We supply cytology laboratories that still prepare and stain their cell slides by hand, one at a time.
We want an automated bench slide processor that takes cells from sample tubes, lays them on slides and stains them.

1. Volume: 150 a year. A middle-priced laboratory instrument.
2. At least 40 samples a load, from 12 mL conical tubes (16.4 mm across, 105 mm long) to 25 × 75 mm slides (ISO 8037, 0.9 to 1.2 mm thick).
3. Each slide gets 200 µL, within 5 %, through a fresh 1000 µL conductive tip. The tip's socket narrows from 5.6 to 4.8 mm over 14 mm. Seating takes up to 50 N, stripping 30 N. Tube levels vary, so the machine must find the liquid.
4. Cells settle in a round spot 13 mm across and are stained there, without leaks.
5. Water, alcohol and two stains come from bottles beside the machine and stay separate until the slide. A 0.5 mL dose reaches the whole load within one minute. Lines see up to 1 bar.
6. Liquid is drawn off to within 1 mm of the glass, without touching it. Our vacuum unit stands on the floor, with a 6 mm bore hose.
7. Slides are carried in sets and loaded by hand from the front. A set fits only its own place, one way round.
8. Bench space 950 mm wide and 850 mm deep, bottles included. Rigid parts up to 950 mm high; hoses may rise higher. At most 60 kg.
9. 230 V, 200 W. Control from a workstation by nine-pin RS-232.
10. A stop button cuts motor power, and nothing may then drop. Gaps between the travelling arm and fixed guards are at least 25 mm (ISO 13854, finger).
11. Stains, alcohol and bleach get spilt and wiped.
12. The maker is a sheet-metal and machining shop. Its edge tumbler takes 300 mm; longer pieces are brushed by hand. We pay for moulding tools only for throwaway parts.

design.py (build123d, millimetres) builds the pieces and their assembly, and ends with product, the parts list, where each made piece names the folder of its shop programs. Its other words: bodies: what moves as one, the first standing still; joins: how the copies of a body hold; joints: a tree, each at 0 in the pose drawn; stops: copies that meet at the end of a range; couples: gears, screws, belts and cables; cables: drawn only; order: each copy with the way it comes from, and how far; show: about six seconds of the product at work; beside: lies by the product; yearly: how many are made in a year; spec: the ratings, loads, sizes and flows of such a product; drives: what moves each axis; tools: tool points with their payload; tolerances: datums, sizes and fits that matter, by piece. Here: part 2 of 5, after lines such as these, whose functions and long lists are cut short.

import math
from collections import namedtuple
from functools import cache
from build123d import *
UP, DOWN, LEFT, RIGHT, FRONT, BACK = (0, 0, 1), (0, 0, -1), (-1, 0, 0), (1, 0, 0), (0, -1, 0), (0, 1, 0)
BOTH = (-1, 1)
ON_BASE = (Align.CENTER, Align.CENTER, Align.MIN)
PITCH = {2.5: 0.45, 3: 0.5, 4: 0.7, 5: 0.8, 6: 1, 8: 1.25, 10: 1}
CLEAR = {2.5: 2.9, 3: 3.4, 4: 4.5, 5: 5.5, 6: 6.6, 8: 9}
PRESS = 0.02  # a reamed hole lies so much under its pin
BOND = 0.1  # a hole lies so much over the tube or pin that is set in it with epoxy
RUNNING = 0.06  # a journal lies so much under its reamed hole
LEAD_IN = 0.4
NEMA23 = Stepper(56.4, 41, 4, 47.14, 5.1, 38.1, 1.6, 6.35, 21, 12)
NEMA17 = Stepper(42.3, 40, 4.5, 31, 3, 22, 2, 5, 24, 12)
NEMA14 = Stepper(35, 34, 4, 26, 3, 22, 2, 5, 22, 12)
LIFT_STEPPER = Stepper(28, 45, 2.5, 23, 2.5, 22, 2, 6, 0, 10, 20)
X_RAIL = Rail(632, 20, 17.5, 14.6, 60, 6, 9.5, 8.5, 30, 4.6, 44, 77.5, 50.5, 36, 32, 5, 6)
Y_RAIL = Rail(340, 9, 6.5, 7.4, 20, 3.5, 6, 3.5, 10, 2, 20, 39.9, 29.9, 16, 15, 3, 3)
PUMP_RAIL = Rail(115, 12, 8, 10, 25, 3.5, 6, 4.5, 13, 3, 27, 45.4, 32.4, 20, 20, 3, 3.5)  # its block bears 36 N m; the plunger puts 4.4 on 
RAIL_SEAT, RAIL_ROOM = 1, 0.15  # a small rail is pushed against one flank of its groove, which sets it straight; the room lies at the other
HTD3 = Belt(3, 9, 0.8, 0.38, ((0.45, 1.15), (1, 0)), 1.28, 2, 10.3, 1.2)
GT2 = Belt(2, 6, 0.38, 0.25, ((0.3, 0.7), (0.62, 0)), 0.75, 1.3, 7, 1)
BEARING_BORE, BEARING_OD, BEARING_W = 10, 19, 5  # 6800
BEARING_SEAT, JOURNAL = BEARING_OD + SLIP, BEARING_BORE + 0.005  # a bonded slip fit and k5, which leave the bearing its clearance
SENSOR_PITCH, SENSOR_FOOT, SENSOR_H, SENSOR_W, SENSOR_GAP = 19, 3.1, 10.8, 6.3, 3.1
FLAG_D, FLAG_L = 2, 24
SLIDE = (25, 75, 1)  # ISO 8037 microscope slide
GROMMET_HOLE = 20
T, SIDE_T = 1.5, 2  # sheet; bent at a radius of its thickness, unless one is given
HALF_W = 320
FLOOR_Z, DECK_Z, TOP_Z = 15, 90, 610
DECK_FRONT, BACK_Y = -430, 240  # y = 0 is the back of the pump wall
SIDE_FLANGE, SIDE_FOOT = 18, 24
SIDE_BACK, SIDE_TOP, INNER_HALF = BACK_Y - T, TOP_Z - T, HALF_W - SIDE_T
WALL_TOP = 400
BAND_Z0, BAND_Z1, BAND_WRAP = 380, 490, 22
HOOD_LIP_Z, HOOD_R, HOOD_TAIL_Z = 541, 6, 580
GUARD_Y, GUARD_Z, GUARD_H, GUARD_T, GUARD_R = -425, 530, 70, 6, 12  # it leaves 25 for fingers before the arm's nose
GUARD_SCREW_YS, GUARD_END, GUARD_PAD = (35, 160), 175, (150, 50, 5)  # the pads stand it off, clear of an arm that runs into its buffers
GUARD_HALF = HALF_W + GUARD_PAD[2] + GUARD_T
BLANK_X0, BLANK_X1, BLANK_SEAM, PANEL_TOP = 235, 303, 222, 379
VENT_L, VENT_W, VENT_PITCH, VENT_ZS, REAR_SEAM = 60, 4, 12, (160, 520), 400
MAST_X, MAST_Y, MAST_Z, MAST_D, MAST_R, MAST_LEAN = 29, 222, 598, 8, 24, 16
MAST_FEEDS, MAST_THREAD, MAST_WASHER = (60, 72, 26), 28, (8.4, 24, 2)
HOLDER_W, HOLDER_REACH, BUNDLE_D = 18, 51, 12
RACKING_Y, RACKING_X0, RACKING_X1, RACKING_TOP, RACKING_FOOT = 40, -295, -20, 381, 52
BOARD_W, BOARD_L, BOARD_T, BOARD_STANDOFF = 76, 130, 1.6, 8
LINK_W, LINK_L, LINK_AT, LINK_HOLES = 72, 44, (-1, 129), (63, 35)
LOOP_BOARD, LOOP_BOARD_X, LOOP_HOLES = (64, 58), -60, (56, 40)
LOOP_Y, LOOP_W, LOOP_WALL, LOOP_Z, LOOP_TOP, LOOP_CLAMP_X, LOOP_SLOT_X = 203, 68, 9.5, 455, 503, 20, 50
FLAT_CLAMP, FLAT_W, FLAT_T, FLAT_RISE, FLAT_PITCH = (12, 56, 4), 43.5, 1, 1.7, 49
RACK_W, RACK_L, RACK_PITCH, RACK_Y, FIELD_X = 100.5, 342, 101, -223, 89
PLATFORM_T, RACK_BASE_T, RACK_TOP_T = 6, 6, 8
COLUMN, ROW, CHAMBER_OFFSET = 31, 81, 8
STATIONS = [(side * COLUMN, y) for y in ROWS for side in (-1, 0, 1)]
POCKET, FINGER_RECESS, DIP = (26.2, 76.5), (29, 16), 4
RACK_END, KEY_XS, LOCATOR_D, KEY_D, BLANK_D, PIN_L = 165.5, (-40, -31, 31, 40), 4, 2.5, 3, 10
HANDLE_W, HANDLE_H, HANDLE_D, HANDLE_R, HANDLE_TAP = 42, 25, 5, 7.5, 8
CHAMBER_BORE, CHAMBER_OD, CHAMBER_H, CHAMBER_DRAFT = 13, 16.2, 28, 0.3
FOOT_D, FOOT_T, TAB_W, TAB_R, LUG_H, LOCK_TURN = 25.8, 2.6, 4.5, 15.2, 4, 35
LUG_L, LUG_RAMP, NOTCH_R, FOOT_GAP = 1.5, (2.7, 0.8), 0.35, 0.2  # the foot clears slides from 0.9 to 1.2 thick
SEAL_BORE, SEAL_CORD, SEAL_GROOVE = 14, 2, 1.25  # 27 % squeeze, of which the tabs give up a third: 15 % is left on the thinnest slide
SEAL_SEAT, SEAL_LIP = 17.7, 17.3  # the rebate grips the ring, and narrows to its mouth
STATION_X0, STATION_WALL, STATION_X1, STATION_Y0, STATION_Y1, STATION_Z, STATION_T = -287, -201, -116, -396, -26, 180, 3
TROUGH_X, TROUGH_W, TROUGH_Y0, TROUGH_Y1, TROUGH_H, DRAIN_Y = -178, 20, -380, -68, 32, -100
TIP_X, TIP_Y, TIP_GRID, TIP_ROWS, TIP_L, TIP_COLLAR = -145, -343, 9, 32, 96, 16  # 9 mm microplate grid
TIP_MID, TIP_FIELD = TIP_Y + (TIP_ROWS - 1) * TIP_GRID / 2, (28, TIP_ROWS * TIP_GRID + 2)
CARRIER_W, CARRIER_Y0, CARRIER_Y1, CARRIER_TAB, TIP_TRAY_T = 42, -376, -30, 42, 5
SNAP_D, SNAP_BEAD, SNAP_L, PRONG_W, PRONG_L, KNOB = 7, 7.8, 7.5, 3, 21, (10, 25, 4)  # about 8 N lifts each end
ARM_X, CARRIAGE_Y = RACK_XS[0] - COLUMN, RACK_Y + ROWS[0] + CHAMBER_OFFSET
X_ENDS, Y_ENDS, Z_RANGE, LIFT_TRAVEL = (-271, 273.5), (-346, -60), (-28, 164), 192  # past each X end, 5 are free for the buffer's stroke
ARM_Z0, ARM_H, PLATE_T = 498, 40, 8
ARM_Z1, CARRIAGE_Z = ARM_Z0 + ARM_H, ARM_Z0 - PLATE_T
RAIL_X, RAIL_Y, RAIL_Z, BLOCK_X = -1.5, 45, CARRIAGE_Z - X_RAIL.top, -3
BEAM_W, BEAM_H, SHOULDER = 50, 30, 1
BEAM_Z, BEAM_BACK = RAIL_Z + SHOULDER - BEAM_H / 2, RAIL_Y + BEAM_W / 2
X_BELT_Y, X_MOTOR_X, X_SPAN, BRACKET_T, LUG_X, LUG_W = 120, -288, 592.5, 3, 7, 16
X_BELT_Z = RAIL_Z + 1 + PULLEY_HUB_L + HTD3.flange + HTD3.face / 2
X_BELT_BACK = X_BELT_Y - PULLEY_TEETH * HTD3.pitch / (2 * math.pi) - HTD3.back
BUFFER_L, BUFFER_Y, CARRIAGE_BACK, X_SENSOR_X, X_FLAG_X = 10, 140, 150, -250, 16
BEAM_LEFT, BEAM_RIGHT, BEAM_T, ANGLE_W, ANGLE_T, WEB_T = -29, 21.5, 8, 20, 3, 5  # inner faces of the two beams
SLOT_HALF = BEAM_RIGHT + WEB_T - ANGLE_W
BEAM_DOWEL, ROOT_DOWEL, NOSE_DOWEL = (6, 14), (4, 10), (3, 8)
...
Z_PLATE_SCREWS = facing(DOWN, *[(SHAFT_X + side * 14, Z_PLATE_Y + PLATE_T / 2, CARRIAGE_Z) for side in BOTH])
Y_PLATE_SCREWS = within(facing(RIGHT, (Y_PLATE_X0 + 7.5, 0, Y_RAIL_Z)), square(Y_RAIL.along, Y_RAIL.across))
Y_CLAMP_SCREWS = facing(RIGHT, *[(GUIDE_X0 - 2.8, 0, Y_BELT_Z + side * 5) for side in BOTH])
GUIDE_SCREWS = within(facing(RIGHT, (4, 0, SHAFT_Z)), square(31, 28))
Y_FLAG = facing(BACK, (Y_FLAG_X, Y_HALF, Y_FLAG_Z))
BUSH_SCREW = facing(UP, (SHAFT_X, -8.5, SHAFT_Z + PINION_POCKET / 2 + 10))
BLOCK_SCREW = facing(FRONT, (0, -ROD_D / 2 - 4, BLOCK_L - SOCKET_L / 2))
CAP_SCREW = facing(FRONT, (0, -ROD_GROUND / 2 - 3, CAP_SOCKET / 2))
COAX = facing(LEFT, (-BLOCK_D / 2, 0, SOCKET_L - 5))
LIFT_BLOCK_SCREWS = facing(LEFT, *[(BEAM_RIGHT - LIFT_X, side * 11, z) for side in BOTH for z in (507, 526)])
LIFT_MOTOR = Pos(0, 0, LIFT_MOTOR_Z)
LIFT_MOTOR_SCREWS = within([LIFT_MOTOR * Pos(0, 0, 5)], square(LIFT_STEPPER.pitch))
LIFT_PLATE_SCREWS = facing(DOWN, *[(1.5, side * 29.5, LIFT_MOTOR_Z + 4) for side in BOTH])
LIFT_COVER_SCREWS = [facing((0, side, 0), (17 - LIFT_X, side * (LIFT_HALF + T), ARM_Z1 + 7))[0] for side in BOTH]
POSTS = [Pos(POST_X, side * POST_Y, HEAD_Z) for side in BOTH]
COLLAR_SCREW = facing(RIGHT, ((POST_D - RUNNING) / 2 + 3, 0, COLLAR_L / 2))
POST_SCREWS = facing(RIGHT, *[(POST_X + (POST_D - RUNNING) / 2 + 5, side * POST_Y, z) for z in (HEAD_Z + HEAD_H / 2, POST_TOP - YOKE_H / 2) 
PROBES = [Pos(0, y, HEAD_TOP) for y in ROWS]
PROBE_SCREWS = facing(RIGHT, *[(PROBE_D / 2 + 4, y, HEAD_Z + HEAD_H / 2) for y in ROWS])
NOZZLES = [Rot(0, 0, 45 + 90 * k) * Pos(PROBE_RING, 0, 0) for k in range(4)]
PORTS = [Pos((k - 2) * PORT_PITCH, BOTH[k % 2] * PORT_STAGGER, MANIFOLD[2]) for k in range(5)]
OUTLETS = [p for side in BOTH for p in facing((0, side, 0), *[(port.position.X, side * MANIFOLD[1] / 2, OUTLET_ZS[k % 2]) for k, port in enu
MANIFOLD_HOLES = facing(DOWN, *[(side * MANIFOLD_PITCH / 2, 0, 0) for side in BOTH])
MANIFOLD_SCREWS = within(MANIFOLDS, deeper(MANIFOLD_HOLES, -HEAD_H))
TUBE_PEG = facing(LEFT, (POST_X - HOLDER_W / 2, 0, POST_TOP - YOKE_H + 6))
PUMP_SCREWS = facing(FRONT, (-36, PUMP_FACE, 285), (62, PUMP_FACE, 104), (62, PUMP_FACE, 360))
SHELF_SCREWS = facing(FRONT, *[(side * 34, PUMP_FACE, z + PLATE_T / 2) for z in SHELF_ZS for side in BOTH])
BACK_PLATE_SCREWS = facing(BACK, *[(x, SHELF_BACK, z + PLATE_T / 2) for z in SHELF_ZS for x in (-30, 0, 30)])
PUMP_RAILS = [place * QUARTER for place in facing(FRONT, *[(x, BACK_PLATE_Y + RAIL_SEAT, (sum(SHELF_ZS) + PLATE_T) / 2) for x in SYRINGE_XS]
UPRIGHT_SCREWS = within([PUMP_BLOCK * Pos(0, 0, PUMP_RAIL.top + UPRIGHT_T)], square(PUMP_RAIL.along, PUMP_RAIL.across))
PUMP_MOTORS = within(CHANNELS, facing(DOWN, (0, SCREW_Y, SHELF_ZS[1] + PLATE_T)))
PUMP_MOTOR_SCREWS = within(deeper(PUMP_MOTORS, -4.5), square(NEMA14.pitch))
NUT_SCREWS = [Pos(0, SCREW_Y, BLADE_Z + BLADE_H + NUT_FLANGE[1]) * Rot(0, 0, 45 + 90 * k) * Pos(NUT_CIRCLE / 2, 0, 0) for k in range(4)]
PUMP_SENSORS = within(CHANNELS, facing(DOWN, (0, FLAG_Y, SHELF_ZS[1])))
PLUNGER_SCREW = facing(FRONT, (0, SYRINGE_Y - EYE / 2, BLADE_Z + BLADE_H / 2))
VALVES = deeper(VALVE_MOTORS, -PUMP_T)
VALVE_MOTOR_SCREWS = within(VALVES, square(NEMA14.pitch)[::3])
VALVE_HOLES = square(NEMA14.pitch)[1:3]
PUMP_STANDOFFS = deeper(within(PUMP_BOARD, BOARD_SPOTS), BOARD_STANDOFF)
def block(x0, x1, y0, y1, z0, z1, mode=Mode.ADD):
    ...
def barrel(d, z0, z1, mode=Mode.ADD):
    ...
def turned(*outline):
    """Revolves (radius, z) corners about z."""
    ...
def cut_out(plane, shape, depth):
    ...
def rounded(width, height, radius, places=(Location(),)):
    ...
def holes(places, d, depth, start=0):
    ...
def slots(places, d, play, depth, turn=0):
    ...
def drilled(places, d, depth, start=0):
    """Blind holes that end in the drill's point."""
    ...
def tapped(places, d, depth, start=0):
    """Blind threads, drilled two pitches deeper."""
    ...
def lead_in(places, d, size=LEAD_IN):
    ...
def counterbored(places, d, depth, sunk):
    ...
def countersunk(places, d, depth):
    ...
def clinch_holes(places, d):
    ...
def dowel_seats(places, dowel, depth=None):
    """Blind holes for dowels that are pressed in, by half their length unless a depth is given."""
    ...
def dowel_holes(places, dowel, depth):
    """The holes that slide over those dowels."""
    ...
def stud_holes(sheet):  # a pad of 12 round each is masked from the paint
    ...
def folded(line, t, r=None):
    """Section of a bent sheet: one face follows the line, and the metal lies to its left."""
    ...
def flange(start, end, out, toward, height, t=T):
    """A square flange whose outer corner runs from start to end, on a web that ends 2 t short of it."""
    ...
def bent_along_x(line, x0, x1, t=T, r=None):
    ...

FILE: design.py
def make_pump_wall():
    face = Plane.XZ.offset(T)
    with BuildPart() as wall:
        block(-INNER_HALF, INNER_HALF, -T, 0, DECK_Z, WALL_TOP - 2 * T)
        flange((SIDE_FLANGE + 2 - HALF_W, -T, WALL_TOP), (HALF_W - SIDE_FLANGE - 2, -T, WALL_TOP), UP, BACK, 14)
        for z0, z1 in ((96, 272), (306, PANEL_TOP)):  # each pump's drive, and its valve motors and tubes
            cut_out(face, rounded(SHELF_W + 4, z1 - z0, 2, [Pos(x, (z0 + z1) / 2) for x in PUMP_XS]), T)
        cut_out(face, rounded(28, 240, 3, [Pos(268, 235)]), T)  # service opening behind the blank panels
        holes(WALL_SCREWS, CLEAR[4], T)
        clinch_holes(within(PUMPS, PUMP_SCREWS) + BLANK_SCREWS, 3)
        stud_holes("Pump wall")
    return wall.part


def blank_panel(z0, z1, screws):
    with BuildPart() as panel:
        with BuildSketch(Plane.XZ.offset(T)):
            with Locations(((BLANK_X0 + BLANK_X1) / 2, (z0 + z1) / 2)):
                RectangleRounded(BLANK_X1 - BLANK_X0, z1 - z0, 1.5)
        extrude(amount=T)
        holes(screws, CLEAR[3], T)
    return panel.part


def make_lower_blank_panel():
    return blank_panel(DECK_Z + 1, BLANK_SEAM - 0.5, half(BLANK_SCREWS, 0))


def make_upper_blank_panel():
    return blank_panel(BLANK_SEAM + 0.5, PANEL_TOP, half(BLANK_SCREWS, 1))


def make_band():
    x, y, lip = HALF_W + T, -2 * T, HALF_W - SIDE_FLANGE - 2
    with BuildPart() as band:
        block(2 * T - x, x - 2 * T, y, y + T, BAND_Z0, BAND_Z1 - 2 * T)
        for side in BOTH:
            flange((side * x, y, BAND_Z0), (side * x, y, BAND_Z1 - 2 * T), (side, 0, 0), BACK, BAND_WRAP + 2 * T)
        flange((-lip, y, BAND_Z1), (lip, y, BAND_Z1), UP, BACK, 14)
        holes(BAND_SCREWS, CLEAR[4], T)
    return band.part


def make_hood():
    with BuildPart() as hood:
        bent_along_x([(BACK_Y + T, HOOD_TAIL_Z), (BACK_Y + T, TOP_Z), (-T, TOP_Z), (-T, HOOD_LIP_Z)], -HALF_W, HALF_W, T, HOOD_R)
        holes(HOOD_SCREWS, CLEAR[4], T)
        holes(MAST_SEATS[:1], CLEAR[8], T)
        stud_holes("Hood")
    return hood.part


def vented_panel(z0, z1, vent_z):
    block(-HALF_W, HALF_W, SIDE_BACK, BACK_Y, z0, z1)
    with BuildSketch(Plane.XZ.offset(-BACK_Y)) as vents:
        with Locations(*[(side * 170, vent_z) for side in BOTH]):
            with GridLocations(VENT_PITCH, 1, 14, 1):
                SlotOverall(VENT_L, VENT_W, rotation=90)
    extrude(vents.sketch, amount=T, mode=Mode.SUBTRACT)
    holes([p for p in REAR_SCREWS + HOOD_SCREWS if z0 < p.position.Z < z1], CLEAR[4], 2 * T)


def make_service_cover():  # opens the supply, the boards and the pumps while tubes and hood stay on
    with BuildPart() as cover:
        vented_panel(DECK_Z, REAR_SEAM - 0.5, VENT_ZS[0])
        stud_holes("Service cover")
    return cover.part


def make_rear_cover():
    with BuildPart() as cover:
        vented_panel(REAR_SEAM + 0.5, SIDE_TOP - HOOD_R - 1, VENT_ZS[1])
        holes(GROMMETS[1:], GROMMET_HOLE, T)
        holes([VACUUM_PORT], 8.4, T)
        stud_holes("Rear cover")
    return cover.part


def make_guard_rail():
    x = GUARD_HALF
    with BuildPart() as rail:
        section = folded([(-x, GUARD_END), (-x, GUARD_Y), (x, GUARD_Y), (x, GUARD_END)], GUARD_T, GUARD_R)
        extrude(Plane.XY.offset(GUARD_Z - GUARD_H / 2) * section, amount=GUARD_H, dir=UP)
        holes(GUARD_SCREWS, CLEAR[5], GUARD_T)
    return rail.part


def make_guard_pad():
    length, height, t = GUARD_PAD
    with BuildPart() as pad:
        with BuildSketch():
            RectangleRounded(length, height, 3)
            with GridLocations(GUARD_SCREW_YS[1] - GUARD_SCREW_YS[0], 1, 2, 1):
                Circle(CLEAR[5] / 2, mode=Mode.SUBTRACT)
        extrude(amount=t)
    return pad.part


def make_board_tray():  # unscrews from behind, and comes out through the service opening with supply and boards
    y = RACKING_Y + T
    with BuildPart() as tray:
        block(RACKING_X0 + 2 * T, RACKING_X1 - 2 * T, RACKING_Y, y, DECK_Z + 2 * T, RACKING_TOP)
        flange((RACKING_X0 + 2 * T, RACKING_Y, DECK_Z), (RACKING_X1 - 2 * T, RACKING_Y, DECK_Z), DOWN, BACK, RACKING_FOOT)
        for x, out in ((RACKING_X0, LEFT), (RACKING_X1, RIGHT)):
            flange((x, y, DECK_Z + 2 * T), (x, y, RACKING_TOP), out, FRONT, 16)
        holes(RACKING_SCREWS + SUPPLY_SCREWS, CLEAR[4], T)
        clinch_holes(within(TOWER_BOARDS, BOARD_SPOTS), 3)
    return tray.part


def make_cable_shelf():  # a trough that guides the rolling loop of the flat cable
    edge, wall_end, y0, y1 = INNER_HALF - 2 * T, HALF_W - SIDE_FLANGE - 2, LOOP_Y - LOOP_W / 2 + 2 * T, LOOP_Y + LOOP_W / 2 - 2 * T
    with BuildPart() as shelf:
        block(-edge, edge, y0, y1, LOOP_Z - T, LOOP_Z)
        for side in BOTH:
            y = LOOP_Y + side * LOOP_W / 2
            flange((-wall_end, y, LOOP_Z - T), (wall_end, y, LOOP_Z - T), (0, side, 0), UP, LOOP_WALL)
            flange((side * INNER_HALF, y0, LOOP_Z), (side * INNER_HALF, y1, LOOP_Z), (side, 0, 0), DOWN, 24)
        clinch_holes(LOOP_SCREWS, 4)
        clinch_holes(LOOP_SPOTS + within([FIXED_CLAMP], FLAT_SCREWS), 3)
        holes(DIVERTER_SCREWS + VACUUM_SCREWS, CLEAR[3], T)
        cut_out(Plane.XY.offset(LOOP_Z), rounded(12, 50, 2, [Pos(LOOP_SLOT_X, LOOP_Y)]), T)  # the cable's plug passes
    return shelf.part


def rod_path(start, heading, toward, steps):
    """Centre line of a rod bent in one plane: a step is a length to feed, or (angle, radius)."""
    plane, at, way = Plane(start, x_dir=heading, z_dir=Vector(heading).cross(Vector(toward))), Vector(0, 0), Vector(1, 0)
    with BuildLine() as path:
        for step in steps:
            piece = JernArc(at, way, step[1], step[0]) if isinstance(step, tuple) else Line(at, at + way * step)
            at, way = piece @ 1, piece % 1
    return plane * path.wire()


def bent_rod(d, start, heading, toward, steps):
    path = rod_path(start, heading, toward, steps)
    with BuildPart() as rod:
        with BuildSketch(Plane(start, z_dir=heading)):
            Circle(d / 2)
        sweep(path=path)
    return rod.part


MAST_PATH = ((0, 0, 0), UP, RIGHT, [MAST_FEEDS[0], (MAST_LEAN, MAST_R), MAST_FEEDS[1], (-MAST_LEAN, MAST_R), MAST_FEEDS[2]])


def make_mast():
    return bent_rod(MAST_D, *MAST_PATH)


def make_tube_holder():
    w, top = HOLDER_W / 2, 18
    with BuildPart() as holder:
        block(-12, HOLDER_REACH + 10, -w, w, -7, top)
        block(-12, 12, -w, w, -21, -7)
        block(-12, HOLDER_REACH, -5, 5, 6, top, Mode.SUBTRACT)  # the thin lines gather in this groove
        holes([Pos(HOLDER_REACH, 0, top)], BUNDLE_D + 2, 25)
        holes([Pos(x, 0, 6) for x in (17, 30)], 5.5, 13)
        holes(behind([Location()], 21), MAST_D + 0.1, 21)
        holes(HOLDER_SCREW, 4, 10)
    return holder.part


# ================================================================ boards
def circuit_board(width, length, spots):
    with BuildPart() as board:
        Box(width, length, BOARD_T, align=ON_BASE)
        holes(deeper(spots, -BOARD_T), 3.2, BOARD_T)
    return board.part


def make_drive_board():
    return circuit_board(BOARD_W, BOARD_L, BOARD_SPOTS)


def make_control_board():
    return circuit_board(BOARD_W, BOARD_L, BOARD_SPOTS)


def make_link_board():
    return circuit_board(LINK_W, LINK_L, square(*LINK_HOLES))


def make_loop_board():
    return circuit_board(*LOOP_BOARD, square(*LOOP_HOLES))


# ================================================================ X axis
def make_x_beam():
    top = RAIL_Z + SHOULDER
    with BuildPart() as beam:
        block(-INNER_HALF, INNER_HALF, BEAM_BACK - BEAM_W, BEAM_BACK, top - BEAM_H, top)
        block(-INNER_HALF, INNER_HALF, RAIL_Y - X_RAIL.width / 2, BEAM_BACK, RAIL_Z, top, Mode.SUBTRACT)  # the rail's seat and shoulder
        tapped(within([X_RAIL_PLACE], rail_holes(X_RAIL)), 5, 13, X_RAIL.height - X_RAIL.sink)
        tapped(BEAM_SCREWS, 6, 16, SIDE_T)
        dowel_seats(BEAM_DOWELS, BEAM_DOWEL, BEAM_DOWEL_DEEP)
        tapped(BRACKET_SCREWS, 5, 11, BRACKET_T)
    return beam.part


def x_bracket(x0, x1, back):
    bent_along_x([(back, RAIL_Z), (BEAM_BACK, RAIL_Z), (BEAM_BACK, BEAM_Z - 14)], x0, x1, BRACKET_T)


def make_x_motor_bracket():
    with BuildPart() as bracket:
        x_bracket(0.5 - INNER_HALF, X_SENSOR_X + 12, CARRIAGE_BACK + 17)
        holes(half(BRACKET_SCREWS, 0), CLEAR[5], BRACKET_T)
        holes(deeper([X_MOTOR], -BRACKET_T), NEMA23.pilot + 0.2, BRACKET_T)
        clinch_holes(X_MOTOR_SCREWS, 4)
        holes(lugs(X_SENSOR), 3, BRACKET_T, SENSOR_FOOT)
    return bracket.part


def make_x_idler_bracket():
    with BuildPart() as bracket:
        x_bracket(250, INNER_HALF - 4, X_BELT_Y + 14)
        slots(half(BRACKET_SCREWS, 1), CLEAR[5], 2, BRACKET_T)  # the belt is tensioned here
        clinch_holes([X_IDLER], 5)
    return bracket.part


def make_x_carriage():
    x0, x1 = BUFFER_L - INNER_HALF - X_ENDS[0], INNER_HALF - BUFFER_L - X_ENDS[1]
    with BuildPart() as carriage:
        block(x0, x1, 15, CARRIAGE_BACK, CARRIAGE_Z, ARM_Z0)
        block(BEAM_LEFT, BEAM_RIGHT, ROOT_Y0, ROOT_Y1, ARM_Z0, ROOT_TOP)  # the root, between the arm's beams
        counterbored(BLOCK_SCREWS, 5, 3, ROOT_TOP - CARRIAGE_Z)
        holes(LUG_SCREWS, CLEAR[3], PLATE_T)
        holes(Z_PLATE_SCREWS, CLEAR[4], PLATE_T)
        holes(LINK_SPOTS, 3, PLATE_T, BOARD_STANDOFF)
        holes(lugs(Y_SENSOR), 3, ROOT_TOP - ARM_Z0, SENSOR_FOOT)
        tapped(LEFT_SCREWS, 4, 9, BEAM_T)
        tapped(RIGHT_SCREWS, 4, 9, WEB_T)
        dowel_seats(ROOT_DOWELS, ROOT_DOWEL)
        tapped(X_FLAG_SCREWS, 3, 8, T)
        tapped(Y_BUFFERS[1:], 4, 7)
    return carriage.part


def make_x_belt_lug():
    with BuildPart() as lug:
        block(LUG_X - LUG_W / 2, LUG_X + LUG_W / 2, X_BELT_BACK - 10, X_BELT_BACK, X_BELT_Z - 11, CARRIAGE_Z)
        tapped(LUG_SCREWS, 3, 9, PLATE_T)
        holes(X_CLAMP_SCREWS, 3, 16)
    return lug.part


def belt_bed(belt, face, length, tooth_at):
    """A channel for the belt along the x of a clamp's face, with a groove for each tooth; one tooth lies at tooth_at."""
    plane, cords, groove = Plane(face), belt.back + belt.land, belt.mouth + 0.1
    teeth = [tooth_at % belt.pitch + k * belt.pitch for k in range(-int(length), int(length))]
    with BuildSketch() as channel:
        Rectangle(length, belt.width + 0.5)
    with BuildSketch() as grooves:
        with Locations(*[(x, 0) for x in teeth if abs(x) < (length + groove) / 2]):
            SlotCenterToCenter(belt.width - 0.5, groove, rotation=90)
    cut_out(plane, channel.sketch, cords)
    cut_out(plane, grooves.sketch, cords + belt.groove)


def make_x_belt_clamp():
    x0, x1 = LUG_X - LUG_W / 2, LUG_X + LUG_W / 2
    with BuildPart() as clamp:
        block(x0, x1, X_BELT_BACK, X_BELT_BACK + 6, X_BELT_Z - 11, X_BELT_Z + 11)
        belt_bed(HTD3, facing(FRONT, (LUG_X, X_BELT_BACK, X_BELT_Z))[0], LUG_W, X_MOTOR_X - ARM_X - LUG_X)
        holes(X_CLAMP_SCREWS, CLEAR[3], 6)
    return clamp.part


def make_x_flag():  # its lower edge is the home sensor's vane; its leg carries the moving end of the flat cable
    with BuildPart() as flag:
        bent_along_x([(LOOP_Y + FLAT_CLAMP[1] / 2 + 2, LOOP_TOP), (CARRIAGE_BACK, LOOP_TOP), (CARRIAGE_BACK, RAIL_Z + 5)], X_FLAG_X - 12, X_FLAG_X + 12)
        holes(X_FLAG_SCREWS, CLEAR[3], T)
        clinch_holes(within([MOVING_CLAMP], FLAT_SCREWS), 3)
    return flag.part


# ================================================================ arm and Y axis
def make_left_beam():
    with BuildPart() as beam:
        block(BEAM_LEFT - BEAM_T, BEAM_LEFT, NOSE_Y0, ARM_END, ARM_Z0, ARM_Z1)
        block(BEAM_LEFT - BEAM_T, BEAM_LEFT - BEAM_T + T, NOSE_Y0, ARM_END, ARM_Z1 - T, ARM_Z1, Mode.SUBTRACT)  # clears the cover's bend
        slots([Y_RAIL_PLACE * Pos(0, RAIL_ROOM / 2, RAIL_SEAT)], Y_RAIL.width + RAIL_ROOM, Y_RAIL.length / 2, RAIL_SEAT)
        holes(within([Y_RAIL_PLACE], rail_holes(Y_RAIL)) + COVER_SCREWS, 3, 12)
        dowel_holes(half(ROOT_DOWELS, 0), ROOT_DOWEL, BEAM_T)
        dowel_holes(NOSE_DOWELS, NOSE_DOWEL, BEAM_T)
        holes(LEFT_SCREWS, CLEAR[4], BEAM_T)
        countersunk(NOSE_LEFT_SCREWS, 3, BEAM_T)
        tapped(half(BRIDGE_SCREWS, 0), 3, 8, BRIDGE_T)
    return beam.part


def make_right_beam():  # its thick web keeps the staining head from twisting it
    with BuildPart() as beam:
        block(BEAM_RIGHT, BEAM_RIGHT + WEB_T, NOSE_Y0, ARM_END, ARM_Z0, ARM_Z1)
        block(SLOT_HALF, BEAM_RIGHT, NOSE_Y0, ARM_END, ARM_Z1 - ANGLE_T, ARM_Z1)
        holes(RIGHT_SCREWS, CLEAR[4], WEB_T)
        dowel_holes(half(ROOT_DOWELS, 1), ROOT_DOWEL, WEB_T)
        holes(NOSE_RIGHT_SCREWS, CLEAR[3], WEB_T)
        countersunk(within([Pos(LIFT_X, LIFT_Y, 0)], LIFT_BLOCK_SCREWS), 3, WEB_T)
        holes(half(BRIDGE_SCREWS, 1), 3, ANGLE_T, BRIDGE_T)
    return beam.part


def make_arm_cover():
    x, top = BEAM_LEFT - BEAM_T - T, ARM_Z1 + T
    with BuildPart() as cover:
        extrude(Plane.XZ.offset(-NOSE_Y0) * folded([(-SLOT_HALF, top), (x, top), (x, ARM_Z0 + 10)], T), amount=3 - NOSE_Y0, dir=BACK)
        holes(COVER_SCREWS, CLEAR[3], T)
    return cover.part


def make_arm_nose():
    step = Y_IDLER.position.Z
    with BuildPart() as nose:
        block(BEAM_LEFT, BEAM_RIGHT, NOSE_Y0, NOSE_Y1, ARM_Z0, GUIDE_Z1)
        block(BEAM_LEFT, Y_BELT_X + 11.5, NOSE_Y0, NOSE_Y1, step, GUIDE_Z1, Mode.SUBTRACT)  # room for the idler
        seat = behind([FRONT_BEARING], 0)
        holes(seat, BEARING_SEAT, BEARING_W)
        holes(seat, 15, NOSE_Y1 - NOSE_Y0)
        lead_in(seat, BEARING_SEAT)
        tapped([Y_IDLER], 3, 10)
        tapped(NOSE_LEFT_SCREWS, 3, 7, BEAM_T)
        tapped(NOSE_RIGHT_SCREWS, 3, 6, WEB_T)
        dowel_seats(NOSE_DOWELS, NOSE_DOWEL)
        tapped(Y_BUFFERS[:1], 4, 7)
    return nose.part


def make_y_motor_bridge():
    with BuildPart() as bridge:
        block(Y_BELT_X - 22, 20, 5, ARM_END + 1, ARM_Z1, ARM_Z1 + BRIDGE_T)
        holes(deeper([Y_MOTOR], -BRIDGE_T), NEMA17.pilot + 0.1, BRIDGE_T)
        counterbored(Y_MOTOR_SCREWS, 3, 2.5, BRIDGE_T - 2.5)
        slots(BRIDGE_SCREWS, CLEAR[3], 1.5, BRIDGE_T, 90)  # the belt is tensioned here
    return bridge.part


def make_y_carriage():
    with BuildPart() as plate:
        block(Y_PLATE_X0, GUIDE_X0, -Y_HALF, Y_HALF, GUIDE_Z0, ARM_Z1 - 2)
        block(Y_PLATE_X0, Y_BELT_BACK, -Y_HALF, Y_HALF, Y_BELT_Z - 8.5, ARM_Z1, Mode.SUBTRACT)  # the belt lies against this face
        block(Y_PLATE_X0 - 1.5, Y_PLATE_X0, -Y_HALF, Y_HALF, GUIDE_Z0, Y_RAIL_Z - Y_RAIL.block_w / 2)  # this lip lies against the rail's block
        for side in BOTH:  # and these against the Z guide, which sets the pinion in line with its shaft
            block(GUIDE_X0, GUIDE_X0 + 2, side * 8, side * Y_HALF, GUIDE_Z1, ARM_Z1 - 2)
        counterbored(Y_PLATE_SCREWS, 3, 7.5, GUIDE_X0 - Y_PLATE_X0 - 7.5)
        counterbored(Y_CLAMP_SCREWS, 2.5, 4, 2.8)
        holes(GUIDE_SCREWS, 3, 23)
        drilled(Y_FLAG, FLAG_D + BOND, 7)
    return plate.part


def make_y_belt_clamp():
    with BuildPart() as clamp:
        block(Y_BELT_BACK - 5, Y_BELT_BACK, -Y_CLAMP_L / 2, Y_CLAMP_L / 2, Y_BELT_Z - 8, Y_BELT_Z + 8)
        belt_bed(GT2, facing(RIGHT, (Y_BELT_BACK, 0, Y_BELT_Z))[0], Y_CLAMP_L, Y_MOTOR_Y - CARRIAGE_Y)
        holes(Y_CLAMP_SCREWS, 2.5, 10)
    return clamp.part


# ================================================================ Z axis and pipettor
def make_z_motor_plate():
    y0, y1 = Z_PLATE_Y, Z_PLATE_Y + PLATE_T
    with BuildPart() as plate:
        block(SHAFT_X - 22, SHAFT_X + 22, y0, y1, ARM_Z0, SHAFT_Z + Z_SPAN + 22)
        seat = behind([REAR_BEARING], 0)
        holes(seat, BEARING_SEAT, BEARING_W)
        holes(seat, 15, PLATE_T)
        lead_in(seat, BEARING_SEAT)
        slots(deeper([Z_MOTOR], -PLATE_T), NEMA17.pilot + 0.2, 1, PLATE_T, 90)  # the belt is tensioned here
        slots(Z_MOTOR_SCREWS, CLEAR[3], 1, PLATE_T, 90)
        tapped(Z_PLATE_SCREWS, 4, 9, PLATE_T)
    return plate.part


def make_z_shaft():
    with BuildPart() as shaft:
        Box(SQUARE, SQUARE, SHAFT_Y1 - SHAFT_Y0, align=ON_BASE)
        chamfer(shaft.edges().filter_by(Plane.XY), SHAFT_CHAMFER)
    return shaft.part


def square_hole(across, z0, z1):
    """Broached, with a countersink at each end that leads the shaft in."""
    block(-across / 2, across / 2, -across / 2, across / 2, z0, z1, Mode.SUBTRACT)
    lead_in([Pos(0, 0, z1), *facing(DOWN, (0, 0, z0))], SQUARE, SQUARE_MOUTH)


def shaft_sleeve(length):
    d, collar = SLEEVE_COLLAR
    turned((0, 0), (d / 2 - LEAD_IN, 0), (d / 2, LEAD_IN), (d / 2, collar), (JOURNAL / 2, collar), (JOURNAL / 2, length - LEAD_IN), (JOURNAL / 2 - LEAD_IN, length), (0, length))


def make_front_sleeve():
    with BuildPart() as sleeve:
        shaft_sleeve(SLEEVE_LS[0])
        square_hole(FLOATING_HOLE, 0, SLEEVE_LS[0])
    return sleeve.part


def make_rear_sleeve():
    with BuildPart() as sleeve:
        shaft_sleeve(SLEEVE_LS[1])
        square_hole(SQUARE_HOLE, 0, SLEEVE_LS[1])
        drilled([Pos(0, 0, SLEEVE_LS[1])], 7.5, 16)
        holes(deeper(SLEEVE_SCREW, -1), 3, 6)
    return sleeve.part


BACKLASH = 0.06


def make_z_pinion():
    pitch_r, angle = MODULE * PINION_TEETH / 2, math.radians(20)
    base_r, root_r, tip_r = pitch_r * math.cos(angle), pitch_r - 1.25 * MODULE, pitch_r + MODULE
    involute = lambda r: math.tan(a := math.acos(min(base_r / r, 1))) - a
    spread = (math.pi * MODULE / 2 - BACKLASH) / (2 * pitch_r) + involute(pitch_r)
    flank = [(r, spread - involute(r)) for r in (root_r, *[base_r + (tip_r - base_r) * k / 4 for k in range(5)])]
    tooth = [(r, -a) for r, a in flank] + flank[::-1]
    hub, end = (PINION_HUB - RUNNING) / 2, PINION_L / 2
    with BuildPart() as pinion:
        turned((0, -end), (hub - LEAD_IN, -end), (hub, LEAD_IN - end), (hub, end - LEAD_IN), (hub - LEAD_IN, end), (0, end))
        with BuildSketch():
            Polygon(*[(r * math.cos(a + k * math.tau / PINION_TEETH), r * math.sin(a + k * math.tau / PINION_TEETH)) for k in range(PINION_TEETH) for r, a in tooth], align=None)
        extrude(amount=PINION_W / 2, both=True)
        square_hole(SQUARE_HOLE, -end, end)
    return pinion.part


def make_z_guide():
    mouth = facing(FRONT, (SHAFT_X, -Y_HALF, SHAFT_Z))
    with BuildPart() as guide:
        block(GUIDE_X0, GUIDE_X1, -Y_HALF, Y_HALF, GUIDE_Z0, GUIDE_Z1)
        barrel(GUIDE_BOSS_D + 1, GUIDE_BOSS_Z, GUIDE_Z0)
        barrel(GUIDE_BOSS_D, GUIDE_Z1, GUIDE_COLLAR_Z)
        holes([Pos(0, 0, GUIDE_COLLAR_Z)], GUIDE_BORE, GUIDE_COLLAR_Z - GUIDE_BOSS_Z)
        lead_in([Pos(0, 0, GUIDE_COLLAR_Z), *facing(DOWN, (0, 0, GUIDE_BOSS_Z))], GUIDE_BORE)
        holes(mouth, PINION_POCKET, Y_HALF + PINION_W / 2 + 0.1)
        holes(mouth, PINION_HUB, 2 * Y_HALF)
        counterbored(GUIDE_SCREWS, 3, 4 - GUIDE_X0, GUIDE_X1 - 4)
        holes(BUSH_SCREW, 3, 13, -2)
    return guide.part

def make_pinion_bush():
    length, r, bore = Y_HALF - PINION_W / 2 - 0.1, (PINION_POCKET - RUNNING) / 2, PINION_HUB / 2
    with BuildPart() as bush:
        turned((bore, 0), (r, 0), (r, length - LEAD_IN), (r - LEAD_IN, length), (bore + LEAD_IN, length), (bore, length - LEAD_IN))
    return bush.part


def make_z_rod():
    pitch, lean, depth = math.pi * MODULE, math.tan(math.radians(20)), 1.25 * MODULE
    gap = pitch / 4 + BACKLASH / 2
    with BuildPart() as rod:
        barrel(ROD_GROUND, 0, ROD_L)
        barrel(ROD_BORE, 0, ROD_L, Mode.SUBTRACT)  # the liquid line runs inside
        with BuildSketch(Plane.XZ):
            with Locations(*[(RACK_LINE, SHAFT_Z - ROD_Z0 + k * pitch) for k in range(*RACK_GAPS)]):
                Polygon((-depth, depth * lean - gap), (depth, -depth * lean - gap), (depth, depth * lean + gap), (-depth, gap - depth * lean), align=None)
        extrude(amount=ROD_D / 2, both=True, mode=Mode.SUBTRACT)
        drilled(facing(FRONT, (0, -ROD_D / 2, SOCKET_L / 2)), *ROD_SEAT)  # the block's set screw sits in it, and carries the pull of stripping a tip
    return rod.part


def ring(d, length, screw):
    turned((0, 0), (d / 2 - LEAD_IN, 0), (d / 2, LEAD_IN), (d / 2, length - LEAD_IN), (d / 2 - LEAD_IN, length), (0, length))
    holes(deeper(screw, -1), 3, 6)


def make_rod_cap():
    with BuildPart() as cap:
        ring(CAP_D, CAP_L, CAP_SCREW)
        holes(facing(DOWN, (0, 0, 0)), ROD_SOCKET, CAP_SOCKET)
        lead_in(facing(DOWN, (0, 0, 0)), ROD_SOCKET)
        holes([Pos(0, 0, CAP_L)], GLAND_THREAD, CAP_L)  # for the gland that takes the pull of the liquid line
    return cap.part


def make_insulating_block():
    r = BLOCK_D / 2
    with BuildPart() as insulator:
        turned((0, 0), (r - 1, 0), (r, 1), (r, BLOCK_L - LEAD_IN), (r - LEAD_IN, BLOCK_L), (0, BLOCK_L))
        holes([Pos(0, 0, BLOCK_L)], ROD_SOCKET, SOCKET_L)
        lead_in([Pos(0, 0, BLOCK_L)], ROD_SOCKET)
        holes([Pos(0, 0, BLOCK_L)], PASSAGE_D, BLOCK_L)  # the adapter drives the ferrule into its mouth, which closes it on the liquid line
        tapped(facing(DOWN, (0, 0, 0)), ADAPTER_D, ADAPTER_SEAT + 1)
        holes(deeper(BLOCK_SCREW, -1), 3, 6)
        holes(deeper(COAX, -1), 4, 8)
    return insulator.part


ADAPTER_L = BLOCK_TOP - BLOCK_L + ADAPTER_SEAT - ADAPTER_END


def make_tip_adapter():
    r, bore = ADAPTER_D / 2, ADAPTER_BORE / 2
    with BuildPart() as adapter:  # the cone takes a 1000 microlitre disposable tip
        turned((bore, 0), (CONE[0] / 2 - LEAD_IN, 0), (CONE[0] / 2, LEAD_IN), (CONE[1] / 2, CONE[2]), (r, CONE[2] + 0.5), (r, ADAPTER_L - 0.7), (r - 0.7, ADAPTER_L), (bore, ADAPTER_L))
    return adapter.part


def make_contact_spring():
    return steel_tube(CONTACT_D, CONTACT_WIRE, CONTACT_L)


# ================================================================ staining head
def make_lift_guide():
    x0, x1, height = BEAM_RIGHT + WEB_T - LIFT_X, LIFT_X1 - LIFT_X, LIFT_GUIDE_Z1 - LIFT_GUIDE_Z0
    bores = [Pos(POST_X, side * POST_Y, LIFT_GUIDE_Z1) for side in BOTH]
    with BuildPart() as guide:
        block(x0, x1, -LIFT_HALF, LIFT_HALF, LIFT_GUIDE_Z0, LIFT_GUIDE_Z1)
        block(LIFT_COVER_X[0] + 2 * T - LIFT_X, x0, -LIFT_HALF, LIFT_HALF, ARM_Z1, LIFT_GUIDE_Z1)  # this ledge lies on the beam, and sets the head level
        holes(bores, POST_D, height)
        lead_in(bores, POST_D)
        holes([Pos(0, 0, LIFT_GUIDE_Z1)], LIFT_STEPPER.shaft + 1, height / 2)
        holes(facing(DOWN, (0, 0, LIFT_GUIDE_Z0)), LIFT_STEPPER.shaft + 1.5, height / 2)
        tapped(LIFT_BLOCK_SCREWS, 3, 10, WEB_T)
        tapped(LIFT_PLATE_SCREWS, 3, 10, 4)
        tapped(LIFT_COVER_SCREWS, 3, 7.5, T)
    return guide.part


def make_lift_motor_plate():
    with BuildPart() as plate:
        block(LIFT_X - LIFT_X1, LIFT_X1 - LIFT_X, -LIFT_HALF, LIFT_HALF, LIFT_MOTOR_Z, LIFT_GUIDE_Z0)
        holes(behind([LIFT_MOTOR], 0), LIFT_STEPPER.pilot + 0.1, 2.5)
        holes(behind([LIFT_MOTOR] + deeper(POSTS, HEAD_Z - LIFT_MOTOR_Z), 0), CLEAR[8], PLATE_T)
        counterbored(LIFT_MOTOR_SCREWS, 2.5, 5, 3)
        counterbored(LIFT_PLATE_SCREWS, 3, 4, 4)
    return plate.part


def make_lift_cover():
    x, wide, y, foot = LIFT_COVER_X[0] - LIFT_X, LIFT_COVER_X[1] - LIFT_COVER_X[0], LIFT_HALF + T, ARM_Z1 + 0.5
    with BuildPart() as cover:
        block(x, x + T, 2 * T - y, y - 2 * T, foot, LIFT_COVER_TOP - 2 * T)
        for side in BOTH:
            flange((x, side * y, foot), (x, side * y, LIFT_COVER_TOP - 2 * T), (0, side, 0), RIGHT, wide)
        flange((x, 2 * T - y, LIFT_COVER_TOP), (x, y - 2 * T, LIFT_COVER_TOP), UP, RIGHT, wide)
        holes(LIFT_COVER_SCREWS, CLEAR[3], T)
    return cover.part


def steel_tube(d, wall, length):
    with BuildPart() as tube:
        barrel(d, 0, length)
        barrel(d - 2 * wall, 0, length, Mode.SUBTRACT)
    return tube.part


POST_WALL, VACUUM_WALL, DISPENSE_WALL = 1, 0.3, 0.5


def make_lift_post():  # ground, to run in the guide's reamed bores
    return make_sleeve(POST_D - 2 * POST_WALL, POST_D - RUNNING, POST_TOP - HEAD_Z)


def make_vacuum_tip():
    return steel_tube(VACUUM_D, VACUUM_WALL, TIP_TOP - VACUUM_END)


def make_dispense_tip():
    return steel_tube(DISPENSE_D, DISPENSE_WALL, TIP_TOP - DISPENSE_END)


def make_stop_collar():
    with BuildPart() as collar:
        ring(COLLAR_D, COLLAR_L, COLLAR_SCREW)
        barrel(POST_D, 0, COLLAR_L, Mode.SUBTRACT)
        lead_in([Pos(0, 0, COLLAR_L), *facing(DOWN, (0, 0, 0))], POST_D)
    return collar.part


def make_head_bar():
    with BuildPart() as bar:
        block(-HEAD_W / 2, HEAD_W / 2, -HEAD_L / 2, HEAD_L / 2, HEAD_Z, HEAD_TOP)
        block(0, POST_X + HOLDER_W / 2, -LIFT_HALF, LIFT_HALF, HEAD_Z, HEAD_TOP)  # pad for the posts
        block(0, MAIN_MANIFOLD_X + MANIFOLD[0] / 2, -TONGUE_W / 2, TONGUE_W / 2, HEAD_Z, HEAD_TOP)  # tongue for the main manifold
        corners = ((HEAD_W / 2, LIFT_HALF), (POST_X + HOLDER_W / 2, TONGUE_W / 2))
        fillet([bar.edges().sort_by_distance((x, side * y, HEAD_Z + HEAD_H / 2))[0] for x, y in corners for side in BOTH], 4.5)
        for places, d in ((PROBES, PROBE_D), (deeper(POSTS, -HEAD_H), POST_D)):
            holes(places, d, HEAD_H)
            lead_in(places, d)
        holes([Pos(0, 0, HEAD_TOP)], 4, HEAD_H)
        holes(MANIFOLD_SCREWS, CLEAR[3], HEAD_H)
        holes(PROBE_SCREWS + half(POST_SCREWS, 0), 3, 8, -1)
    return bar.part


def make_probe_holder():
    r, low = (PROBE_D - RUNNING) / 2, 2 - PROBE_L
    with BuildPart() as holder:
        turned((0, low), (r - LEAD_IN, low), (r, low + LEAD_IN), (r, 0), (PROBE_FLANGE / 2, 0), (PROBE_FLANGE / 2, 2), (0, 2))
        holes(facing(DOWN, (0, 0, low)), 8.5, PROBE_L - 11)
        holes([Pos(0, 0, 2)], VACUUM_D + BOND, PROBE_L)
        holes(deeper(NOZZLES, -2), DISPENSE_D + BOND, PROBE_L)
    return holder.part


def make_manifold():  # five tees side by side, in two tiers
    with BuildPart() as manifold:
        Box(*MANIFOLD, align=ON_BASE)
        for k, port in enumerate(PORTS):
            drilled([port], 3 - PITCH[3], MANIFOLD[2] - OUTLET_ZS[k % 2] + 2)
        holes(PORTS, 3, BARB_THREAD + 1)
        holes(half(OUTLETS, 1), 3, MANIFOLD[1])
        tapped(MANIFOLD_HOLES, 3, 9.5)
    return manifold.part


def make_bundle_yoke():
    with BuildPart() as yoke:
        block(POST_X - HOLDER_W / 2, POST_X + HOLDER_W / 2, BUNDLE_Y - 10, POST_Y + 9, POST_TOP - YOKE_H, POST_TOP)
        holes([Pos(POST_X, side * POST_Y, POST_TOP) for side in BOTH], POST_D, YOKE_H)
        holes([Pos(POST_X, BUNDLE_Y, POST_TOP)], BUNDLE_D + 0.5, YOKE_H)
        holes(half(POST_SCREWS, 1), 3, 8, -1)
        holes(TUBE_PEG, PEG_D - PRESS, HOLDER_W)
    return yoke.part


# ================================================================ syringe pumps
def make_pump_plate():
    face, low, high = Plane.XZ.offset(-PUMP_FACE), DECK_Z + PUMP_T, BLADE_Z + BLADE_H + 1
    with BuildPart() as plate:
        block(PUMP_X0, PUMP_X1, PUMP_FACE, -T, DECK_Z, PANEL_TOP)
        cut_out(face, rounded(BLADE_W + 1, high - low, 0.5, [Pos(x, (low + high) / 2) for x in SYRINGE_XS]), PUMP_T)
        slots(facing(FRONT, *[(x, PUMP_FACE, PANEL_TOP) for x in SYRINGE_XS]), 22, 4, PUMP_T, 90)  # the tubes go through here
        holes(VALVES, NEMA14.pilot + 0.2, PUMP_T)
        holes(PUMP_SCREWS + within(VALVES, VALVE_HOLES), CLEAR[3], PUMP_T)
        countersunk(VALVE_MOTOR_SCREWS + SHELF_SCREWS, 3, PUMP_T)
    return plate.part


def pump_shelf(k):
    z = SHELF_ZS[k]
    block(-SHELF_W / 2, SHELF_W / 2, -T, BACK_PLATE_Y + REBATE, z, z + PLATE_T)
    tapped(half(SHELF_SCREWS, k), 3, 7, PUMP_T)
    tapped(half(BACK_PLATE_SCREWS, k), 4, 9.5, BACK_PLATE_T - REBATE)


def make_pump_foot():
    with BuildPart() as shelf:
        pump_shelf(0)
        holes(within(CHANNELS, facing(UP, (0, SCREW_Y, SHELF_ZS[0] + PLATE_T))), 10, PLATE_T)
    return shelf.part


def make_pump_shelf():
    with BuildPart() as shelf:
        pump_shelf(1)
        holes(deeper(PUMP_MOTORS, -PLATE_T), NEMA14.pilot + 0.1, PLATE_T)
        counterbored(PUMP_MOTOR_SCREWS, 3, 4.5, PLATE_T - 4.5)
        holes(lugs(PUMP_SENSORS), 3, PLATE_T, SENSOR_FOOT)
    return shelf.part


def make_pump_back():  # carries the rails, and closes the frame: the shelf bears on it behind the lead screws
    x = SHELF_W / 2
    with BuildPart() as back:
        block(-x, x, BACK_PLATE_Y, SHELF_BACK, SHELF_ZS[0], SHELF_ZS[1] + PLATE_T)
        for z in SHELF_ZS:
            block(-x, x, BACK_PLATE_Y, BACK_PLATE_Y + REBATE, z, z + PLATE_T, Mode.SUBTRACT)
        with Locations(*within(PUMP_RAILS, [Pos(0, RAIL_ROOM / 2)])):
            Box(SHELF_ZS[1] - SHELF_ZS[0], PUMP_RAIL.width + RAIL_ROOM, RAIL_SEAT, align=ON_BASE, mode=Mode.SUBTRACT)
        holes(within(PUMP_RAILS, rail_holes(PUMP_RAIL)) + PUMP_STANDOFFS, 3, BACK_PLATE_T + PUMP_RAIL.height)
        holes(BACK_PLATE_SCREWS, CLEAR[4], BACK_PLATE_T)
    return back.part


def make_plunger_carriage():
    x, front, deck, top = UPRIGHT_W / 2, SCREW_Y - NUT_FLANGE[0] / 2 - 2, BLADE_Z + BLADE_H, SHELF_ZS[1]
    with BuildPart() as carriage:
        block(-x, x, front, UPRIGHT_BACK, BLADE_Z, deck)
        block(-x, x, UPRIGHT_BACK - UPRIGHT_T, UPRIGHT_BACK, deck, top)
        block(-NOTCH[0] / 2, NOTCH[0] / 2, front, UPRIGHT_BACK, top - NOTCH[1], top, Mode.SUBTRACT)  # room for the home sensor
        block(-BLADE_W / 2, BLADE_W / 2, SYRINGE_Y + EYE / 2, front, BLADE_Z, deck)  # the blade reaches through the slot
        fillet([carriage.edges().sort_by_distance((side * BLADE_W / 2, front, BLADE_Z + BLADE_H / 2))[0] for side in BOTH], 7.5)
        holes(UPRIGHT_SCREWS, CLEAR[3], UPRIGHT_T)
        holes([Pos(0, SCREW_Y, deck)], NUT_BARREL[0] + 0.2, BLADE_H)
        holes(NUT_SCREWS, 3, BLADE_H, NUT_FLANGE[1])
        drilled([Pos(0, FLAG_Y, top - NOTCH[1])], FLAG_D + BOND, top - NOTCH[1] - FLAG_Z)
        tapped(PLUNGER_SCREW, 3, 8, EYE)
    return carriage.part


# ================================================================ platform, racks and chambers
def make_platform():
    with BuildPart() as platform:
        with BuildSketch(Plane.XY.offset(DECK_Z)):
            with Locations((FIELD_X, RACK_Y)):
                RectangleRounded(4 * RACK_PITCH, RACK_L, 2)
        extrude(amount=PLATFORM_T)
        countersunk(PLATFORM_SCREWS, 4, PLATFORM_T)
        holes(within(RACKS, LOCATORS), LOCATOR_D - PRESS, PLATFORM_T)
        holes(KEY_PINS, KEY_D - PRESS, PLATFORM_T)  # each place's key pin lets one rack down only
    return platform.part


RECESS_Y = (FINGER_RECESS[1] - POCKET[1]) / 2


def make_rack_base():
    with BuildPart() as base:
        with BuildSketch():
            RectangleRounded(RACK_W, RACK_L, 2)
        extrude(amount=RACK_BASE_T)
        dips = [Pos(x, y + RECESS_Y) for x, y in STATIONS]
        cut_out(Plane.XY.offset(RACK_BASE_T), rounded(*FINGER_RECESS, 3.2, dips), DIP)  # pressed down here, a slide lifts its far end 8 out of the rack
        countersunk(HANDLE_SCREWS + RACK_SCREWS, 3, RACK_BASE_T)
        holes(behind(LOCATORS, 0), LOCATOR_D + 0.2, RACK_BASE_T)
        lead_in(behind(LOCATORS, 0), LOCATOR_D + 0.2)
        holes(facing(DOWN, *[(x, RACK_END, 0) for x in KEY_XS]), BLANK_D - PRESS, RACK_BASE_T)  # three of the four are blanked
    return base.part


def make_rack_top():
    with BuildSketch() as opening:
        Rectangle(*POCKET)
        with Locations((0, RECESS_Y)):
            RectangleRounded(*FINGER_RECESS, 2)
        with Locations(*[(side * (POCKET[0] / 2 - 1), POCKET[1] / 2 - 1) for side in BOTH]):
            Circle(1.6)  # corner reliefs for the glass
        with Locations((0, CHAMBER_OFFSET)):
            SlotOverall(2 * TAB_R + 3.6, TAB_W + 0.9, rotation=LOCK_TURN)  # the tabs go in here
    with BuildPart() as top:
        with BuildSketch():
            RectangleRounded(RACK_W, RACK_L, 2)
            with Locations(*STATIONS):
                add(opening.sketch, mode=Mode.SUBTRACT)
        extrude(amount=RACK_TOP_T)
        for x, y in STATIONS:  # undercut passages, whose ends stop the tabs
            for side in BOTH:
                reach, y0 = COLUMN / 2 + 1.8 * (x * side > 0), y + CHAMBER_OFFSET
                block(x + side * 10, x + side * reach, y0 - side * (TAB_W / 2 + 0.3), y0 + side * 8, 0, SLIDE[2] + FOOT_GAP + LUG_H, Mode.SUBTRACT)
        holes(HANDLE_SCREWS, CLEAR[3], RACK_TOP_T)
        holes(RACK_SCREWS, 3, RACK_TOP_T)
    return top.part


HANDLE_LEG = HANDLE_H - HANDLE_D / 2 - HANDLE_R
HANDLE_PATH = ((-HANDLE_W / 2, 0, 0), UP, RIGHT, [HANDLE_LEG, (90, HANDLE_R), HANDLE_W - 2 * HANDLE_R, (90, HANDLE_R), HANDLE_LEG])


def make_rack_handle():
    with BuildPart() as handle:
        add(bent_rod(HANDLE_D, *HANDLE_PATH))
        tapped(facing(DOWN, *[(side * HANDLE_W / 2, 0, 0) for side in BOTH]), 3, HANDLE_TAP)
    return handle.part


def make_settling_chamber():
    bore, outer = CHAMBER_BORE / 2, CHAMBER_OD / 2
    w = TAB_W / 2
    with BuildPart() as chamber:
        for side in BOTH:  # the ramps lead the tabs under the rack's ledges
            with BuildSketch(Plane.YZ.rotated((0, 0, 90 - side * 90))):
                Polygon((-w, 0), (w, 0), (w, LUG_H), (LUG_RAMP[0] - w, LUG_H), (-w, LUG_H - LUG_RAMP[1]), align=None)
            extrude(amount=TAB_R + 1)
        barrel(2 * TAB_R, 0, LUG_H, Mode.INTERSECT)
        barrel(2 * (TAB_R - LUG_L), FOOT_T, LUG_H, Mode.SUBTRACT)  # leaves the upturned ends
        with Locations((0, 0, FOOT_T)):
            Torus((FOOT_D / 2 + TAB_R - LUG_L) / 2, NOTCH_R, mode=Mode.SUBTRACT)  # the tabs flex at this notch
        barrel(FOOT_D - 2, 0, FOOT_T, Mode.SUBTRACT)
        with BuildSketch(Plane.XZ) as wall:
            Polygon((SEAL_LIP / 2, 0), (FOOT_D / 2, 0), (FOOT_D / 2, FOOT_T), (outer, FOOT_T), (outer - CHAMBER_DRAFT, CHAMBER_H), (bore - CHAMBER_DRAFT, CHAMBER_H), (bore, SEAL_GROOVE), (SEAL_LIP / 2, SEAL_GROOVE), (SEAL_SEAT / 2, SEAL_GROOVE / 2), align=None)
            for corner, radius in (((outer, FOOT_T), 1.5), ((SEAL_LIP / 2, SEAL_GROOVE), 0.5), ((SEAL_SEAT / 2, SEAL_GROOVE / 2), 0.6)):
                fillet(wall.vertices().sort_by_distance((*corner, 0))[0], radius)
        revolve(axis=Axis.Z)
    return chamber.part


# ================================================================ waste and tip station
def tip_window(z, depth):
    cut_out(Plane.XY.offset(z), rounded(*TIP_FIELD, 3, [Pos(TIP_X, TIP_MID)]), depth)


def make_tip_stand():
    t = STATION_T
    line = [(STATION_X0, DECK_Z), (STATION_WALL + t, DECK_Z), (STATION_WALL + t, STATION_Z - t), (STATION_X1 - t, STATION_Z - t), (STATION_X1 - t, DECK_Z)]
    with BuildPart() as stand:
        extrude(Plane.XZ.offset(-STATION_Y0) * folded(line, t), amount=STATION_Y1 - STATION_Y0, dir=BACK)
        tip_window(STATION_Z, t)
        holes(STATION_SCREW + TUBE_TRAY_SCREWS, CLEAR[4], t + T)
        holes(TROUGH_SCREWS, CLEAR[4], t)
        holes([Pos(TROUGH_X, DRAIN_Y, STATION_Z)], 18, t)
        holes(TUBE_PINS, LOCATOR_D - PRESS, t, T)
        clinch_holes(FRAME_SCREWS + CARRIER_SCREWS, 4)
    return stand.part


def make_trough():
    with BuildPart() as trough:
        block(TROUGH_X - TROUGH_W / 2, TROUGH_X + TROUGH_W / 2, TROUGH_Y0, TROUGH_Y1, STATION_Z, STATION_Z + TROUGH_H)
        slots([Pos(TROUGH_X, (TROUGH_Y0 + TROUGH_Y1) / 2, STATION_Z + TROUGH_H)], TROUGH_W - 6, (TROUGH_Y1 - TROUGH_Y0) / 2 - 20, TROUGH_H - 9, 90)
        holes(facing(DOWN, (TROUGH_X, DRAIN_Y, STATION_Z)), 10, 9)
        tapped(TROUGH_SCREWS, 4, 11, STATION_T)
    return trough.part


def make_tip_carrier():
    t, x0, x1 = SIDE_T, TIP_X - CARRIER_W / 2, TIP_X + CARRIER_W / 2 + 4
    with BuildPart() as carrier:
        block(x0, x1 - 2 * t, CARRIER_Y0 + 2 * t, CARRIER_Y1 - 2 * t, STATION_Z, STATION_Z + t)
        for y, out, height in ((CARRIER_Y0, FRONT, CARRIER_TAB), (CARRIER_Y1, BACK, 14)):
            flange((x0, y, STATION_Z), (x1 - 2 * t, y, STATION_Z), out, UP, height, t)
        flange((x1, CARRIER_Y0 + 2 * t, STATION_Z), (x1, CARRIER_Y1 - 2 * t, STATION_Z), RIGHT, UP, 14, t)
        tip_window(STATION_Z + t, t)
        holes(CARRIER_SCREWS, CLEAR[4], t)
    return carrier.part


def make_snap_sleeve():
    with BuildPart() as sleeve:
        turned((0, 0), (SNAP_D / 2, 0), (SNAP_D / 2, TIP_TRAY_T), (SNAP_BEAD / 2, TIP_TRAY_T + 0.7), (SNAP_BEAD / 2, TIP_TRAY_T + 1), (SNAP_D / 2 - 0.1, SNAP_L), (0, SNAP_L))
        barrel(CLEAR[4], 0, SNAP_L, Mode.SUBTRACT)
    return sleeve.part
